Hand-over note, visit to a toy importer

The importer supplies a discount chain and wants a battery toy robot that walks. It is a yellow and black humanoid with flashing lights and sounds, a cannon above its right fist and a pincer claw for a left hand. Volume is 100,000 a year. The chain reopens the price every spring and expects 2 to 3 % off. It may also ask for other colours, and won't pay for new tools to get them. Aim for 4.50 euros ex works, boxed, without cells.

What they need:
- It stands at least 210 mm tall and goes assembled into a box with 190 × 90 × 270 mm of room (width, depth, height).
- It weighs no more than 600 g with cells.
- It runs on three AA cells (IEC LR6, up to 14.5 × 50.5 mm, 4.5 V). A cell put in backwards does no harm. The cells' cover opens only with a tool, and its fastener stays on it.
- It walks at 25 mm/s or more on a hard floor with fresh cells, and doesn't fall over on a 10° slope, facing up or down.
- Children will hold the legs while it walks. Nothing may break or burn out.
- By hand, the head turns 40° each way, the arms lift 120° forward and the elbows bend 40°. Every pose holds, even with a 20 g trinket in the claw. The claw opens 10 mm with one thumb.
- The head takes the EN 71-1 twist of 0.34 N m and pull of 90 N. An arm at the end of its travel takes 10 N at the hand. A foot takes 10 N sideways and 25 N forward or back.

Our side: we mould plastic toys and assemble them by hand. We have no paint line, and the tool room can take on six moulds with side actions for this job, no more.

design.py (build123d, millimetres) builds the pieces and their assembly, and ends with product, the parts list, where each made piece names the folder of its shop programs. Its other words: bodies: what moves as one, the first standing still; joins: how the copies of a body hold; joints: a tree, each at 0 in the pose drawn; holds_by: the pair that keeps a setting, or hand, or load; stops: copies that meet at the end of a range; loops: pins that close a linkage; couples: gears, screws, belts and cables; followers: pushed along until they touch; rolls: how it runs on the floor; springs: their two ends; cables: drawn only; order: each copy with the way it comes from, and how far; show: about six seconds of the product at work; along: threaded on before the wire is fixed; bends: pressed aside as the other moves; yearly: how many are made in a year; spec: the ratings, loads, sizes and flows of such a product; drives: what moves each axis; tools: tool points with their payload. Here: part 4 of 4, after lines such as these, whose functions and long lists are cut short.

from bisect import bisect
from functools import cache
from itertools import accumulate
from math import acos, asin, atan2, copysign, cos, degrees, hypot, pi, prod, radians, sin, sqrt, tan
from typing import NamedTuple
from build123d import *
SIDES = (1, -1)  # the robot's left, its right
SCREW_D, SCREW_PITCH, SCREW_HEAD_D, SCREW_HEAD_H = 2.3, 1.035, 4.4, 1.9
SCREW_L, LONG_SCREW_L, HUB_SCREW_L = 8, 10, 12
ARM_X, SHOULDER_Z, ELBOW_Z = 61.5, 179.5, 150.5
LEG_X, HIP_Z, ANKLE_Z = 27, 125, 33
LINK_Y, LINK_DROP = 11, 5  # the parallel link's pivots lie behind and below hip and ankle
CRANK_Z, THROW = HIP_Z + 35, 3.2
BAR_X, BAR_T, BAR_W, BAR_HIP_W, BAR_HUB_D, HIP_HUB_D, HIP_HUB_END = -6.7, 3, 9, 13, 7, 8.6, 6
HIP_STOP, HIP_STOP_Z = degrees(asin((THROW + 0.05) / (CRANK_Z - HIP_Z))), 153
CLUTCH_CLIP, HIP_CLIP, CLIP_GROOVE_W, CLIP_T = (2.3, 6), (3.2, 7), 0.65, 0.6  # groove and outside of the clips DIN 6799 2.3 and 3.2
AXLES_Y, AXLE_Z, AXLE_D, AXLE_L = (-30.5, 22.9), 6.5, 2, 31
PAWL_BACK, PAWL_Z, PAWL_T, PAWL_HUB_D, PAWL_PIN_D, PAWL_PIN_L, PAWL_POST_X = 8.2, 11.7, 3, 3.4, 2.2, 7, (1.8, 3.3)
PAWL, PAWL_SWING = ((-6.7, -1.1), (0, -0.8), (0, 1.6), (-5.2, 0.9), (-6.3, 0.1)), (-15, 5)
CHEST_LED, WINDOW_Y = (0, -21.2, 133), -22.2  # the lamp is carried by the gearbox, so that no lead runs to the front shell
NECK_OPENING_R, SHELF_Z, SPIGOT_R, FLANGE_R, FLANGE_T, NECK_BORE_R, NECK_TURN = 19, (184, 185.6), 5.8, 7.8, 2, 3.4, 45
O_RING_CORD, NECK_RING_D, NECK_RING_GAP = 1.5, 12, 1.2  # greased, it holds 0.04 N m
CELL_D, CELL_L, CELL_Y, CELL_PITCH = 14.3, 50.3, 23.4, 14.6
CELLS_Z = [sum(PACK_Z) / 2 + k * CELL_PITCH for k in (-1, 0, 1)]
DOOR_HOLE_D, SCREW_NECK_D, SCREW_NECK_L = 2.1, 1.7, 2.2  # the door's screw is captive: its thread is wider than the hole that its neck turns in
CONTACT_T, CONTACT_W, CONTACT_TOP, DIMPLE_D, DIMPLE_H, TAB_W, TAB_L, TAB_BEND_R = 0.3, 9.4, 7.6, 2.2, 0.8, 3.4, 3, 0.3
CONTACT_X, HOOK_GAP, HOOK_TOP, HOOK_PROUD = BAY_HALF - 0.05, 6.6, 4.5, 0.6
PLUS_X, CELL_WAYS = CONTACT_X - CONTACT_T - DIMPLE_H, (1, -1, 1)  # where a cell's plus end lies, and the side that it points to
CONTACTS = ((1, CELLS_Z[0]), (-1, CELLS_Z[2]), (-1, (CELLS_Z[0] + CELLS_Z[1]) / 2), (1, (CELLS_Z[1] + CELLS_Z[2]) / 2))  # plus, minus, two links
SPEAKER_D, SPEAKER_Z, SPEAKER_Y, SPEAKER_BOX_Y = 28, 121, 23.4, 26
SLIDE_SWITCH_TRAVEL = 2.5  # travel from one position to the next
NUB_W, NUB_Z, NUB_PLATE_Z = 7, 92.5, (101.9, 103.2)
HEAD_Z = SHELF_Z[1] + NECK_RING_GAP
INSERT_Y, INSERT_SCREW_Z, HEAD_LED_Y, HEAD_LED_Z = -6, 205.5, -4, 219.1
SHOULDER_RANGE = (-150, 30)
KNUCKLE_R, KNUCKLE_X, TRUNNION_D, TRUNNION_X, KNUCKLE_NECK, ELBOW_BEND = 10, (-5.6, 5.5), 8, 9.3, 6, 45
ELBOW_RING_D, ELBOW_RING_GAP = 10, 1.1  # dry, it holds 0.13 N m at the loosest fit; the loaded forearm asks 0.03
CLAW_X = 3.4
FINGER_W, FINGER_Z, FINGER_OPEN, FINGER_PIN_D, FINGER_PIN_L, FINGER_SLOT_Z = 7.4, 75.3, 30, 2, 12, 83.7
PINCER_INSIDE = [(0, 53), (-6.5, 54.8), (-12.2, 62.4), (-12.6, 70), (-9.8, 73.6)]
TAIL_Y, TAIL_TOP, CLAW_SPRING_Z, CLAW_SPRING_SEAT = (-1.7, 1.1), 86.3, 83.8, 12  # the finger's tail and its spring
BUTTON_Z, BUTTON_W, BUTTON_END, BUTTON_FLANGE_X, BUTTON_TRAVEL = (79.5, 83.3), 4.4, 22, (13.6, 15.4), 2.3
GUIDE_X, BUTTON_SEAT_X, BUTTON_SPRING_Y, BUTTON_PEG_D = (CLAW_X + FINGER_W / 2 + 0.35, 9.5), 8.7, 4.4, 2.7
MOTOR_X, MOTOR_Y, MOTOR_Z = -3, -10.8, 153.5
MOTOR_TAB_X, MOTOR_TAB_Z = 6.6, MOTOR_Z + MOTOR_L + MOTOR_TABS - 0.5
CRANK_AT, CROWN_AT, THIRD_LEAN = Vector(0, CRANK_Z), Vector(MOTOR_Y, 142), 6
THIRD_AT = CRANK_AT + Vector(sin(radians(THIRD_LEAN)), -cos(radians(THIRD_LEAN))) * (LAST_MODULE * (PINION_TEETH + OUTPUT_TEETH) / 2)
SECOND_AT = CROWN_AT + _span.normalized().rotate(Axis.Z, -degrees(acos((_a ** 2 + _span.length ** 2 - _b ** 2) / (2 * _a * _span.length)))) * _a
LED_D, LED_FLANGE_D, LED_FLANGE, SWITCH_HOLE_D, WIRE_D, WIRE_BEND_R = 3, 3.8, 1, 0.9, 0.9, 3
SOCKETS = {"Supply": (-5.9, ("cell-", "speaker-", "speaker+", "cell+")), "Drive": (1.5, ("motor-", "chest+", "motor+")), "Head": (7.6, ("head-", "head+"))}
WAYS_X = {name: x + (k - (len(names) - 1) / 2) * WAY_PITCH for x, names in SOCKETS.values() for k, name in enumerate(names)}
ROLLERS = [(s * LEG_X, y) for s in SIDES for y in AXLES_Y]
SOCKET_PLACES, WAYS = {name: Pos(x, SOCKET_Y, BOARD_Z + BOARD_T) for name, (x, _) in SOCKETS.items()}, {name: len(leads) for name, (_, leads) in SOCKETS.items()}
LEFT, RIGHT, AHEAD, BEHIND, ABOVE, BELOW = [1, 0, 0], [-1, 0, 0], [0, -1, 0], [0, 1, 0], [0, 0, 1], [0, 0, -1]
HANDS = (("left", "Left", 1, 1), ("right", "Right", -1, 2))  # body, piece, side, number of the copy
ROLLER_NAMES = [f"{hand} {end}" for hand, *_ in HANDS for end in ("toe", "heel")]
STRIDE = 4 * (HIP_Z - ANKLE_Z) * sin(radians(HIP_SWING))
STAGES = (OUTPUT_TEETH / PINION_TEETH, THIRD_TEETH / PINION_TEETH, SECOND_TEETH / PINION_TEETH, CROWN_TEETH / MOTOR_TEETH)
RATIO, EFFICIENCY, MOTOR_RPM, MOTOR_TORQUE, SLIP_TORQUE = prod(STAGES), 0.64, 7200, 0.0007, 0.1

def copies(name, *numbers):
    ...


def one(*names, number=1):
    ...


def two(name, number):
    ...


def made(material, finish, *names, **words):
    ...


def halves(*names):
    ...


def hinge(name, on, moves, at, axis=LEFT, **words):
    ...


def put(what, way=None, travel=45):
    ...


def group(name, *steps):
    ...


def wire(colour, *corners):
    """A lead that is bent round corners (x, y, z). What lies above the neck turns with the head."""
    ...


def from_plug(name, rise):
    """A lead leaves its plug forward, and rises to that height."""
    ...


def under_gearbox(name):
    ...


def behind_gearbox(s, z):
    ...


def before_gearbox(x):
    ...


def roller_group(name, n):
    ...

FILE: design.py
def leg_groups(hand, piece, s, n):
    out = [s, 0, 0]
    return [*(roller_group(ROLLER_NAMES[k - 1], k) for k in (2 * n - 1, 2 * n)),
            group(f"{hand} leg", put(one(f"{piece} sole")), *(put([f"@{name} roller"], ABOVE) for name in ROLLER_NAMES[2 * n - 2:2 * n]), put(two("Pawl", n), ABOVE), put(one(f"{piece} foot"), ABOVE),
                  put(two("Sole screw", n), BELOW, 12), put(one("Leg bar", number=n), ABOVE), put(one("Ankle pin", number=n), out), put(one("Parallel link", number=n), ABOVE),
                  put(one("Link pin", number=n), out)),
            group(f"{hand} knee", put(one(f"{piece} thigh front")), put(one("Knee ribs", number=n), AHEAD), put(one("Knee guard", number=n), AHEAD), put(two("Knee screw", n), BEHIND))]


def hang_leg(hand, piece, s, n):
    return [put([f"@{hand} leg"], [s, 0, 0]), put(one("Hip clip", number=n), AHEAD, 10), put([f"@{hand} knee"], AHEAD), put(one(f"{piece} thigh back"), BEHIND), put(two("Thigh screw", n), BEHIND),
            put(one("Shin front", number=n), AHEAD), put(one("Shin back", number=n), BEHIND), put(two("Shin screw", n), BEHIND)]


def arm_groups(hand, piece, s, n):
    front, end = (one("Left forearm front"), "@claw") if s > 0 else (["@cannon mount"], "@fist")
    return [group(f"{hand} elbow", put(one("Elbow knuckle", number=n)), put(one("Elbow ring", number=n), LEFT, 10)),
            group(f"{hand} arm", put(one(f"{piece} arm back")), put([f"@{hand} elbow"], AHEAD), put(one("Shoulder hub", number=n), AHEAD), put(one(f"{piece} arm front"), AHEAD),
                  put([*two("Arm screw", n), f"Hub screw-{n}"], BEHIND), put(one(f"{piece} forearm back"), BEHIND), put([end], AHEAD), put(front, AHEAD),
                  put(copies(f"{piece} forearm screw", 1, 2), BEHIND))]


YELLOW, BLACK, NATURAL = "#ffd900 plastic", "#26262a plastic", "white plastic"
SCREWS = {SCREW_L: ("Torso", "Abdomen", "Gearbox", "Helmet", "Arm", "Left forearm", "Claw", "Right forearm", "Fist", "Cannon", "Mount", "Thigh", "Shin", "Sole"),
          LONG_SCREW_L: ("Face", "Knee"), HUB_SCREW_L: ("Hub",)}
MOTOR, SWITCH = "small brushed DC motor 130, 6 V, 12500 rpm", "slide switch SPDT, 11.6 x 4, 2.5 mm travel, lever 4"
GEARS = (("crown gear", "Crown gear", CROWN_AT), ("second gear", "Second gear", SECOND_AT), ("third gear", "Third gear", THIRD_AT))
SPRUNG_CONTACTS = (*copies("Link contact", 1, 2), "Terminal contact-2")  # at the minus end of each cell

product = {
    "name": "Thunderbolt walking toy robot",
    "yearly": 100000,
    "pieces": {
        **made("ABS", YELLOW, *halves("Torso", "Left forearm", "Right forearm", "Shin"), "Battery door", "Switch knob", "Face insert", "Elbow knuckle", "Cannon panel", "Muzzle", "Knee ribs",
               "Left sole", "Right sole"),
        **made("ABS", BLACK, *halves("Helmet", "Left arm", "Right arm", "Claw", "Fist", "Left thigh", "Right thigh"), "Abdomen", "Claw finger", "Cannon cover", "Cannon base",
               "Cannon nose", "Knee guard", "Left foot", "Right foot"),
        **made("PC", "#4a504c clear", "Chest window"),
        **made("PC", "#a4a8a8 clear", "Visor", "Crown lens"),
        **made("acetal (POM)", NATURAL, "Crown gear", "Second gear", "Third gear", "Output gear"),
        **made("acetal (POM)", BLACK, "Gearbox left", "Gearbox right", "Shoulder hub", "Leg bar", "Parallel link", "Ratchet drum", "Pawl", "Claw button"),
        **made("acetal (POM)", NATURAL, "Detent", flexible=True),
        **made("PA6", NATURAL, "Motor pinion", "Clutch dog", "Crank"),
        **made("rubber NR", "black rubber", "Tyre"),
        **made("cold-heading steel C10C", "nickel", "Gear pin", "Hip rod", "Link rod", "Ankle pin", "Link pin", "Axle"),
        **made("free-cutting steel 11SMnPb30", "steel", "Crankshaft"),
        **made("spring steel", "steel", "Clutch spring", "Claw spring", "Button spring"),
        **made("spring steel", "nickel", "Cell spring"),
        **made("steel DC01", "nickel", "Terminal contact", "Link contact", set=True),
        **made("FR4", "green plastic", "Sound board"),
        **{f"{place} screw": {"bought": f"TAPPING {SCREW_D}x{length}"} for length, places in SCREWS.items() for place in places},
        "Door screw": {"bought": f"captive thread-forming pan-head screw {SCREW_D} x {LONG_SCREW_L}, necked", "finish": "zinc steel", "material": "steel", "grams": 0.4,
                       "threads": [{"male": True, "d": SCREW_D, "pitch": -SCREW_PITCH, "from": [0, 0, -SCREW_NECK_L], "to": [0, 0, -LONG_SCREW_L]}]},
        **{f"{place} clip": {"bought": f"DIN6799 {groove_d}"} for place, (groove_d, _) in (("Hip", HIP_CLIP), ("Clutch", CLUTCH_CLIP))},
        "Finger pin": {"bought": f"ISO2338 {FINGER_PIN_D}x{FINGER_PIN_L}"},
        "Neck ring": {"bought": f"ORING {NECK_RING_D}x{O_RING_CORD}"},
        "Elbow ring": {"bought": f"ORING {ELBOW_RING_D}x{O_RING_CORD}"},
        "Cell": {"bought": "CELL AA"},
        "Chest LED": {"bought": f"LED {LED_D}"},
        "Visor LED": {"bought": f"LED {LED_D}"},
        "Motor": {"bought": MOTOR, "finish": "zinc steel", "material": "steel", "grams": 16.6},
        "Motor shaft": {"bought": MOTOR, "finish": "steel", "material": "steel", "grams": 0.3},
        "Motor capacitor": {"bought": "ceramic disc capacitor 100 nF 50 V", "finish": "orange plastic", "material": "ceramic", "grams": 0.1},
        "Speaker": {"bought": "mylar toy speaker 28 mm, 8 ohm, 0.5 W", "finish": "zinc steel", "material": "steel", "grams": 5.5},
        "Switch": {"bought": SWITCH, "finish": "zinc steel", "material": "steel", "grams": 0.51},
        "Switch lever": {"bought": SWITCH, "finish": "black plastic", "material": "pom", "grams": 0.04},
        **{f"{name} {half}": {"bought": f"Molex PicoBlade {series}-0{ways}{ending}, {ways}-way 1.25 mm {half}, 1 A", "finish": NATURAL, "material": "pa6", "grams": 0.03 * ways}
           for name, ways in WAYS.items() for half, series, ending in (("socket", 53048, "10"), ("plug", 51021, "00"))},
    },
    "bodies": {
        "torso": one("Torso back"),
        "switch": one("Switch knob", "Switch lever"),
        "rotor": one("Motor shaft", "Motor pinion"),
        **{body: [f"{piece}-1", f"Gear pin-{n}"] for n, (body, piece, _) in enumerate(GEARS, 1)},
        # The output gear turns with the shaft only until the clutch slips
        "crank": [*one("Crankshaft", "Output gear", "Clutch dog", "Clutch spring"), *copies("Clutch clip", 1, 2), *copies("Crank", 1, 2)],
        "head": [*one(*halves("Helmet"), "Crown lens", "Visor", "Face insert", "Visor LED", "Face screw", "Neck ring"), *copies("Helmet screw", 1, 2, 3, 4)],
        **{f"{hand} arm": [*one(*halves(f"{piece} arm")), *one("Shoulder hub", "Hub screw", number=n), *two("Arm screw", n)] for hand, piece, _, n in HANDS},
        "left forearm": [*one(*halves("Left forearm", "Claw"), "Claw screw", "Finger pin", "Claw spring", "Button spring", "Elbow knuckle", "Elbow ring"), *copies("Left forearm screw", 1, 2)],
        "right forearm": [*one(*halves("Right forearm", "Fist"), "Fist screw", "Cannon cover", "Cannon base", "Cannon panel", "Muzzle", "Cannon nose"), *one("Elbow knuckle", "Elbow ring", number=2),
                          *copies("Right forearm screw", 1, 2), *copies("Cannon screw", 1, 2), *copies("Mount screw", 1, 2)],
        "finger": one("Claw finger"),
        "button": one("Claw button"),
        **{f"{hand} leg": [*one(*halves(f"{piece} thigh")), *one("Leg bar", "Ankle pin", "Knee guard", "Knee ribs", *halves("Shin"), number=n), *two("Thigh screw", n), *two("Knee screw", n),
                           *two("Shin screw", n)] for hand, piece, _, n in HANDS},
        **{f"{hand} link": one("Parallel link", "Link pin", number=n) for hand, _, _, n in HANDS},
        **{f"{hand} foot": [*one(f"{piece} foot", f"{piece} sole"), *two("Sole screw", n)] for hand, piece, _, n in HANDS},
        **{f"{name} roller": [*one("Ratchet drum", "Axle", number=n), *two("Tyre", n)] for n, name in enumerate(ROLLER_NAMES, 1)},
        **{f"{name} pawl": one("Pawl", number=n) for n, name in enumerate(ROLLER_NAMES, 1)},
    },
    "joins": [
        *([a, b, "press"] for a, b in (
            one("Motor pinion", "Motor shaft"), one("Hip rod", "Gearbox right"), one("Link rod", "Gearbox right"),
            *((f"Gear pin-{n}", f"{piece}-1") for n, (_, piece, _) in enumerate(GEARS, 1)),
            *(pair for n in (1, 2) for pair in ((f"Crank-{n}", "Crankshaft-1"), one("Ankle pin", "Leg bar", number=n), one("Link pin", "Parallel link", number=n))),
            *(one(f"{name} plug", f"{name} socket") for name in SOCKETS),
            *((copy, f"Ratchet drum-{n}") for n in range(1, 5) for copy in (f"Axle-{n}", *two("Tyre", n))))),
        *([*one(a, b), "glue"] for a, b in (("Speaker", "Torso back"), ("Visor LED", "Face insert"), ("Cannon panel", "Cannon cover"), ("Cannon nose", "Muzzle"))),
        *([*one(part, "Sound board"), "solder"] for part in ("Switch", *(f"{name} socket" for name in SOCKETS))), [*one("Motor capacitor", "Motor"), "solder"],
        *([f"Cell spring-{n}", plate, "solder"] for n, plate in enumerate(SPRUNG_CONTACTS, 1)),
    ],
    "joints": [
        hinge("crank", "torso", "crank", (0, 0, CRANK_Z)),
        *(hinge(body, "torso", body, (0, at.X, at.Y)) for body, _, at in GEARS),
        hinge("rotor", "torso", "rotor", (MOTOR_X, MOTOR_Y, MOTOR_Z), BELOW),
        {"name": "switch", "type": "slide", "on": "torso", "moves": "switch", "at": [0, 0, NUB_PLATE_Z[0]], "axis": AHEAD, "range": [0, SLIDE_SWITCH_TRAVEL], "holds_by": one("Switch", "Switch lever")},
        hinge("neck", "torso", "head", (0, 0, HEAD_Z), ABOVE, range=[-NECK_TURN, NECK_TURN], holds_by=one("Neck ring", "Torso back")),
        *(joint for hand, piece, s, n in HANDS for joint in (
            hinge(f"{hand} shoulder", "torso", f"{hand} arm", (s * ARM_X, 0, SHOULDER_Z), range=list(SHOULDER_RANGE), holds_by=one("Detent", "Shoulder hub", number=n)),
            hinge(f"{hand} elbow", f"{hand} arm", f"{hand} forearm", (s * ARM_X, 0, ELBOW_Z), RIGHT, range=[0, ELBOW_BEND], holds_by=[f"Elbow ring-{n}", f"{piece} arm back-1"]),
            hinge(f"{hand} hip", "torso", f"{hand} leg", (s * LEG_X, 0, HIP_Z), range=[-HIP_STOP, HIP_STOP]),
            hinge(f"{hand} ankle", f"{hand} leg", f"{hand} foot", (s * LEG_X, 0, ANKLE_Z)),
            hinge(f"{hand} link", "torso", f"{hand} link", (s * LEG_X, LINK_Y, HIP_Z - LINK_DROP)))),
        {"name": "button", "type": "slide", "on": "left forearm", "moves": "button", "at": [ARM_X + BUTTON_END, 0, sum(BUTTON_Z) / 2], "axis": RIGHT, "range": [0, BUTTON_TRAVEL],
         "holds_by": "hand"},  # momentary: its spring returns it
        hinge("finger", "left forearm", "finger", (ARM_X + CLAW_X, 0, FINGER_Z), RIGHT, range=[0, FINGER_OPEN]),
        *(joint for name, (x, y) in zip(ROLLER_NAMES, ROLLERS) for joint in (
            hinge(f"{name} roller", f"{name.split()[0]} foot", f"{name} roller", (x, y, AXLE_Z)),
            hinge(f"{name} pawl", f"{name.split()[0]} foot", f"{name} pawl", (x, y + PAWL_BACK, PAWL_Z), range=list(PAWL_SWING)))),
    ],
    "stops": [
        *({"joint": "neck", "at": s * NECK_TURN, "between": one("Helmet front", "Torso back")} for s in SIDES),
        *({"joint": f"{hand} shoulder", "at": end, "between": [f"Shoulder hub-{n}", "Torso back-1"]} for hand, _, _, n in HANDS for end in SHOULDER_RANGE),
        *({"joint": f"{hand} elbow", "at": end, "between": [f"Elbow knuckle-{n}", f"{piece} arm {half}-1"]} for hand, piece, _, n in HANDS for end, half in ((0, "back"), (ELBOW_BEND, "front"))),
        *({"joint": "button", "at": end, "between": one("Claw button", "Claw back")} for end in (0, BUTTON_TRAVEL)),
        *({"joint": f"{hand} hip", "at": s * HIP_STOP, "between": [f"Leg bar-{n}", f"Torso {half}-1"]} for hand, _, _, n in HANDS for s, half in ((1, "front"), (-1, "back"))),
        *({"joint": "switch", "at": end, "between": one("Switch lever", "Switch")} for end in (0, SLIDE_SWITCH_TRAVEL)),
        *({"joint": f"{name} pawl", "at": PAWL_SWING[0], "between": [f"Pawl-{n}", f"{name.split()[0].title()} foot-1"]} for n, name in enumerate(ROLLER_NAMES, 1)),
    ],
    "loops": [loop for hand, _, s, _ in HANDS for loop in (
        {"between": [f"{hand} leg", "crank"], "type": "slot", "at": [s * (LEG_X + BAR_X + BAR_T / 2), 0, CRANK_Z + s * THROW], "axis": LEFT, "along": ABOVE},
        {"between": [f"{hand} link", f"{hand} foot"], "at": [s * LEG_X, LINK_Y, ANKLE_Z - LINK_DROP], "axis": LEFT})],
    "couples": [
        {"follows": "third gear", "drive": "crank", "ratio": -STAGES[0], "between": one("Third gear", "Output gear")},
        {"follows": "second gear", "drive": "third gear", "ratio": -STAGES[1], "between": one("Second gear", "Third gear")},
        {"follows": "crown gear", "drive": "second gear", "ratio": -STAGES[2], "between": one("Crown gear", "Second gear")},
        {"follows": "rotor", "drive": "crown gear", "ratio": STAGES[3], "between": one("Motor pinion", "Crown gear")},
    ],
    "followers": [
        {"joint": "finger", "between": one("Claw finger", "Claw button"), "toward": -1},
        *({"joint": f"{name} pawl", "between": one("Pawl", "Ratchet drum", number=n), "toward": 1} for n, name in enumerate(ROLLER_NAMES, 1)),
    ],
    "bends": [one("Detent", "Shoulder hub", number=n) for n in (1, 2)],
    "springs": [
        {"copy": "Claw spring-1", "from": ["finger", [ARM_X + CLAW_X, TAIL_Y[1], CLAW_SPRING_Z]], "to": ["left forearm", [ARM_X + CLAW_X, CLAW_SPRING_SEAT, CLAW_SPRING_Z]]},
        {"copy": "Button spring-1", "from": ["left forearm", [ARM_X + BUTTON_SEAT_X, BUTTON_SPRING_Y, sum(BUTTON_Z) / 2]],
         "to": ["button", [ARM_X + BUTTON_FLANGE_X[0], BUTTON_SPRING_Y, sum(BUTTON_Z) / 2]]},
        *({"copy": f"Cell spring-{n}", "from": ["torso", [s * (CONTACT_T - CONTACT_X), CELL_Y, z]], "to": ["torso", [s * (PLUS_X - CELL_L), CELL_Y, z]]}
          for n, (s, z) in enumerate(zip(CELL_WAYS, CELLS_Z), 1)),
    ],
    "rolls": {"along": AHEAD, "wheels": [[f"{name} roller", two("Tyre", n)[0]] for n, name in enumerate(ROLLER_NAMES, 1)]},
    "drives": [{"joint": "crank", "by": one("Motor", "Motor shaft"), "rated": round(MOTOR_TORQUE * RATIO * EFFICIENCY, 3), "peak": SLIP_TORQUE, "speed": round(6 * MOTOR_RPM / RATIO)}],
    "tools": [{"on": "Claw back-1", "at": [ARM_X + CLAW_X, 0, PINCER_INSIDE[0][1]], "payload_kg": 0.02}],
    # One rail: 4.5 V from three AA cells, 0.39 A walking with sound and lights, 0.58 A while the clutch slips. The bay's hooks keep a single reversed cell from making contact.
    # The rail passes a MOSFET that blocks reversed leads, a resettable fuse that holds 0.5 A and trips at 1 A, and a second MOSFET that the slide switch turns on; that switch is the only stop.
    # Supply plug: the cells, and the speaker, which the sound chip drives through an NPN transistor and 15 ohm (0.19 A and 0.28 W at the peak).
    # Drive plug: the motor, directly on the rail, and the chest LED, on an output of the chip, which returns by the motor's minus terminal. Head plug: the visor LED, on another output.
    "cables": [
        *(wire(colour, *under_gearbox(name), *behind_gearbox(*tab)) for colour, name, tab in zip(("red", "black"), ("cell+", "cell-"), CONTACTS)),
        *(wire("yellow", *under_gearbox(name), (s * 1.8, 14, 113.4), (s * 1.8, SPEAKER_Y - 3.7, SPEAKER_Z - 8.9)) for name, s in (("speaker+", 1), ("speaker-", -1))),
        *(wire(colour, *from_plug(name, 119.5), (x, -17.4, 127), *before_gearbox(x), (MOTOR_X + s * (MOTOR_TAB_X + 0.55), MOTOR_Y, MOTOR_TAB_Z))
          for colour, name, x, s in (("red", "motor+", 4.4, 1), ("black", "motor-", -9.7, -1))),
        wire("green", *from_plug("chest+", 124), (1.25, CHEST_LED[1] + 4.4, CHEST_LED[2] - 0.2)),
        wire("black", *((x, CHEST_LED[1] + 4.4, CHEST_LED[2]) for x in (-1.5, -8.3)), *before_gearbox(-8.3), (MOTOR_X - MOTOR_TAB_X, MOTOR_Y - 1, MOTOR_TAB_Z)),
        *(wire(colour, *from_plug(name, 126), *before_gearbox(WAYS_X[name]), (WAYS_X[name], -7, MOTOR_TAB_Z), (s * 1.25, 0.3 * s, MOTOR_TAB_Z), (s * 1.25, 0.3 * s, 190), (s * 2.5, 7, 204),
               (s * 1.25, 7, HEAD_LED_Z), (s * 1.25, HEAD_LED_Y + 5, HEAD_LED_Z)) for colour, name, s in (("blue", "head+", 1), ("white", "head-", -1))),
    ],
    "order": [
        group("motor", put(one("Motor", "Motor shaft")), put(one("Motor pinion"), BELOW, 12), put(one("Motor capacitor"), ABOVE, 8)),
        *(group(body, put(one(piece)), put(one("Gear pin", number=n), LEFT)) for n, (body, piece, _) in enumerate(GEARS, 1)),
        group("crankshaft", put(one("Crankshaft")), put(one("Clutch clip"), AHEAD, 10), *(put(one(piece), RIGHT) for piece in ("Output gear", "Clutch dog", "Clutch spring")),
              put(one("Clutch clip", number=2), AHEAD, 10)),
        *(step for hand in HANDS for step in leg_groups(*hand)),
        group("chassis", put(one("Gearbox right")), put(["@motor"], LEFT), *(put([f"@{body}"], LEFT) for body, *_ in GEARS), put(["@crankshaft"], LEFT), put(one("Chest LED"), LEFT),
              put(one("Gearbox left"), LEFT), put(copies("Gearbox screw", 1, 2, 3), RIGHT), put(one("Crank"), LEFT, 12), put(one("Crank", number=2), RIGHT, 12),
              put(one("Hip rod", "Link rod"), LEFT, 75), *(step for hand in HANDS for step in hang_leg(*hand))),
        group("finger", put(one("Claw finger")), put(one("Finger pin"), LEFT, 15)),
        group("button", put(one("Claw button")), put(one("Button spring"), RIGHT, 15)),
        group("claw", put(one("Claw back")), put(one("Claw spring"), AHEAD), put(["@finger"], AHEAD), put(["@button"], AHEAD), put(one("Claw front"), AHEAD), put(one("Claw screw"), BEHIND)),
        group("fist", put(one("Fist back")), put(one("Fist front"), AHEAD), put(one("Fist screw"), BEHIND)),
        group("muzzle", put(one("Muzzle")), put(one("Cannon nose"), BELOW, 8)),
        group("cannon", put(one("Cannon base")), put(["@muzzle"], AHEAD), put(one("Cannon cover"), AHEAD), put(copies("Cannon screw", 1, 2), BEHIND), put(one("Cannon panel"), AHEAD, 10)),
        group("cannon mount", put(one("Right forearm front")), put(["@cannon"], AHEAD), put(copies("Mount screw", 1, 2), BEHIND)),
        *(step for hand in HANDS for step in arm_groups(*hand)),
        group("face", put(one("Face insert")), put(one("Visor LED"), BEHIND, 10)),
        group("head", put(one("Helmet front")), put(one("Crown lens", "Visor"), BEHIND), put(["@face"], BEHIND), put(one("Face screw"), BEHIND), put(one("Helmet back"), BEHIND),
              put(copies("Helmet screw", 1, 2, 3, 4), BEHIND), put(one("Neck ring"), BELOW, 8)),
        group("board", put(one("Sound board")), put(one(*(f"{name} socket" for name in SOCKETS)), ABOVE, 8), put(one("Switch", "Switch lever"), BELOW, 8), put(one("Switch knob"), BELOW, 8)),
        group("chest", put(one("Abdomen")), put(one("Chest window"), BEHIND), put(one("Torso front"), BEHIND), put(copies("Abdomen screw", 1, 2), BEHIND)),
        *(group(f"minus contact {n}", put([plate]), put(one("Cell spring", number=n), [s, 0, 0], 10)) for n, (plate, s) in enumerate(zip(SPRUNG_CONTACTS, CELL_WAYS), 1)),
        put(one("Torso back")), put(one("Terminal contact"), BEHIND, 25), *(put([f"@minus contact {n}"], BEHIND, 25) for n in (1, 2, 3)), put(one("Speaker"), AHEAD), put(["@board"], AHEAD),
        put(["@chassis"], AHEAD, 75), put(copies("Detent", 1, 2), AHEAD), *(put([f"@{name}"], AHEAD, 60) for name in ("head", "left arm", "right arm")),
        put(one(*(f"{name} plug" for name in SOCKETS)), AHEAD, 10), put(["@chest"], AHEAD), put(copies("Torso screw", 1, 2, 3, 4), BEHIND),
        *(put(one("Cell", number=n), BEHIND, 25) for n in (1, 2, 3)), {"put": one("Battery door"), "path": [[0, 0, 1.9], [0, 15, 0]]},
        put(one("Door screw"), BEHIND, 12),  # it cuts its way through the door once, and stays in it
    ],
    "show": [
        {"move": {"switch": SLIDE_SWITCH_TRAVEL}, "seconds": 0.3},
        {"light": True, "seconds": 0.3},
        {"move": {"right shoulder": -60, "right elbow": 30, "neck": -30}, "seconds": 1},
        {"move": {"crank": 720, "roll": round(2 * STRIDE)}, "seconds": 2, "steady": True},
        {"move": {"left shoulder": -45, "left elbow": ELBOW_BEND, "neck": 30, "button": BUTTON_TRAVEL}, "seconds": 1},
        {"move": {"button": 0}, "seconds": 0.4},
        {"move": {"crank": 1080, "roll": round(3 * STRIDE), "neck": 0}, "seconds": 1, "steady": True},
    ],
    "spec": {"size": [170, 80, 240], "grams": 500, "volts": 4.5,
             # The twist and the pull of EN 71-1 on the head, a child's 10 N at the hand against the arm's stops and sideways at a foot, and 25 N on a foot against the hip's stop
             "loads": [{"joint": "neck", "newton_metres": 0.34}, {"on": "Helmet front-1", "newtons": 90, "way": ABOVE},
                       {"joint": "left shoulder", "newton_metres": 1.3}, {"joint": "left elbow", "newton_metres": 1},
                       {"on": "Left foot-1", "newtons": 10, "way": LEFT}, {"joint": "left hip", "newton_metres": 2.3}]},
}
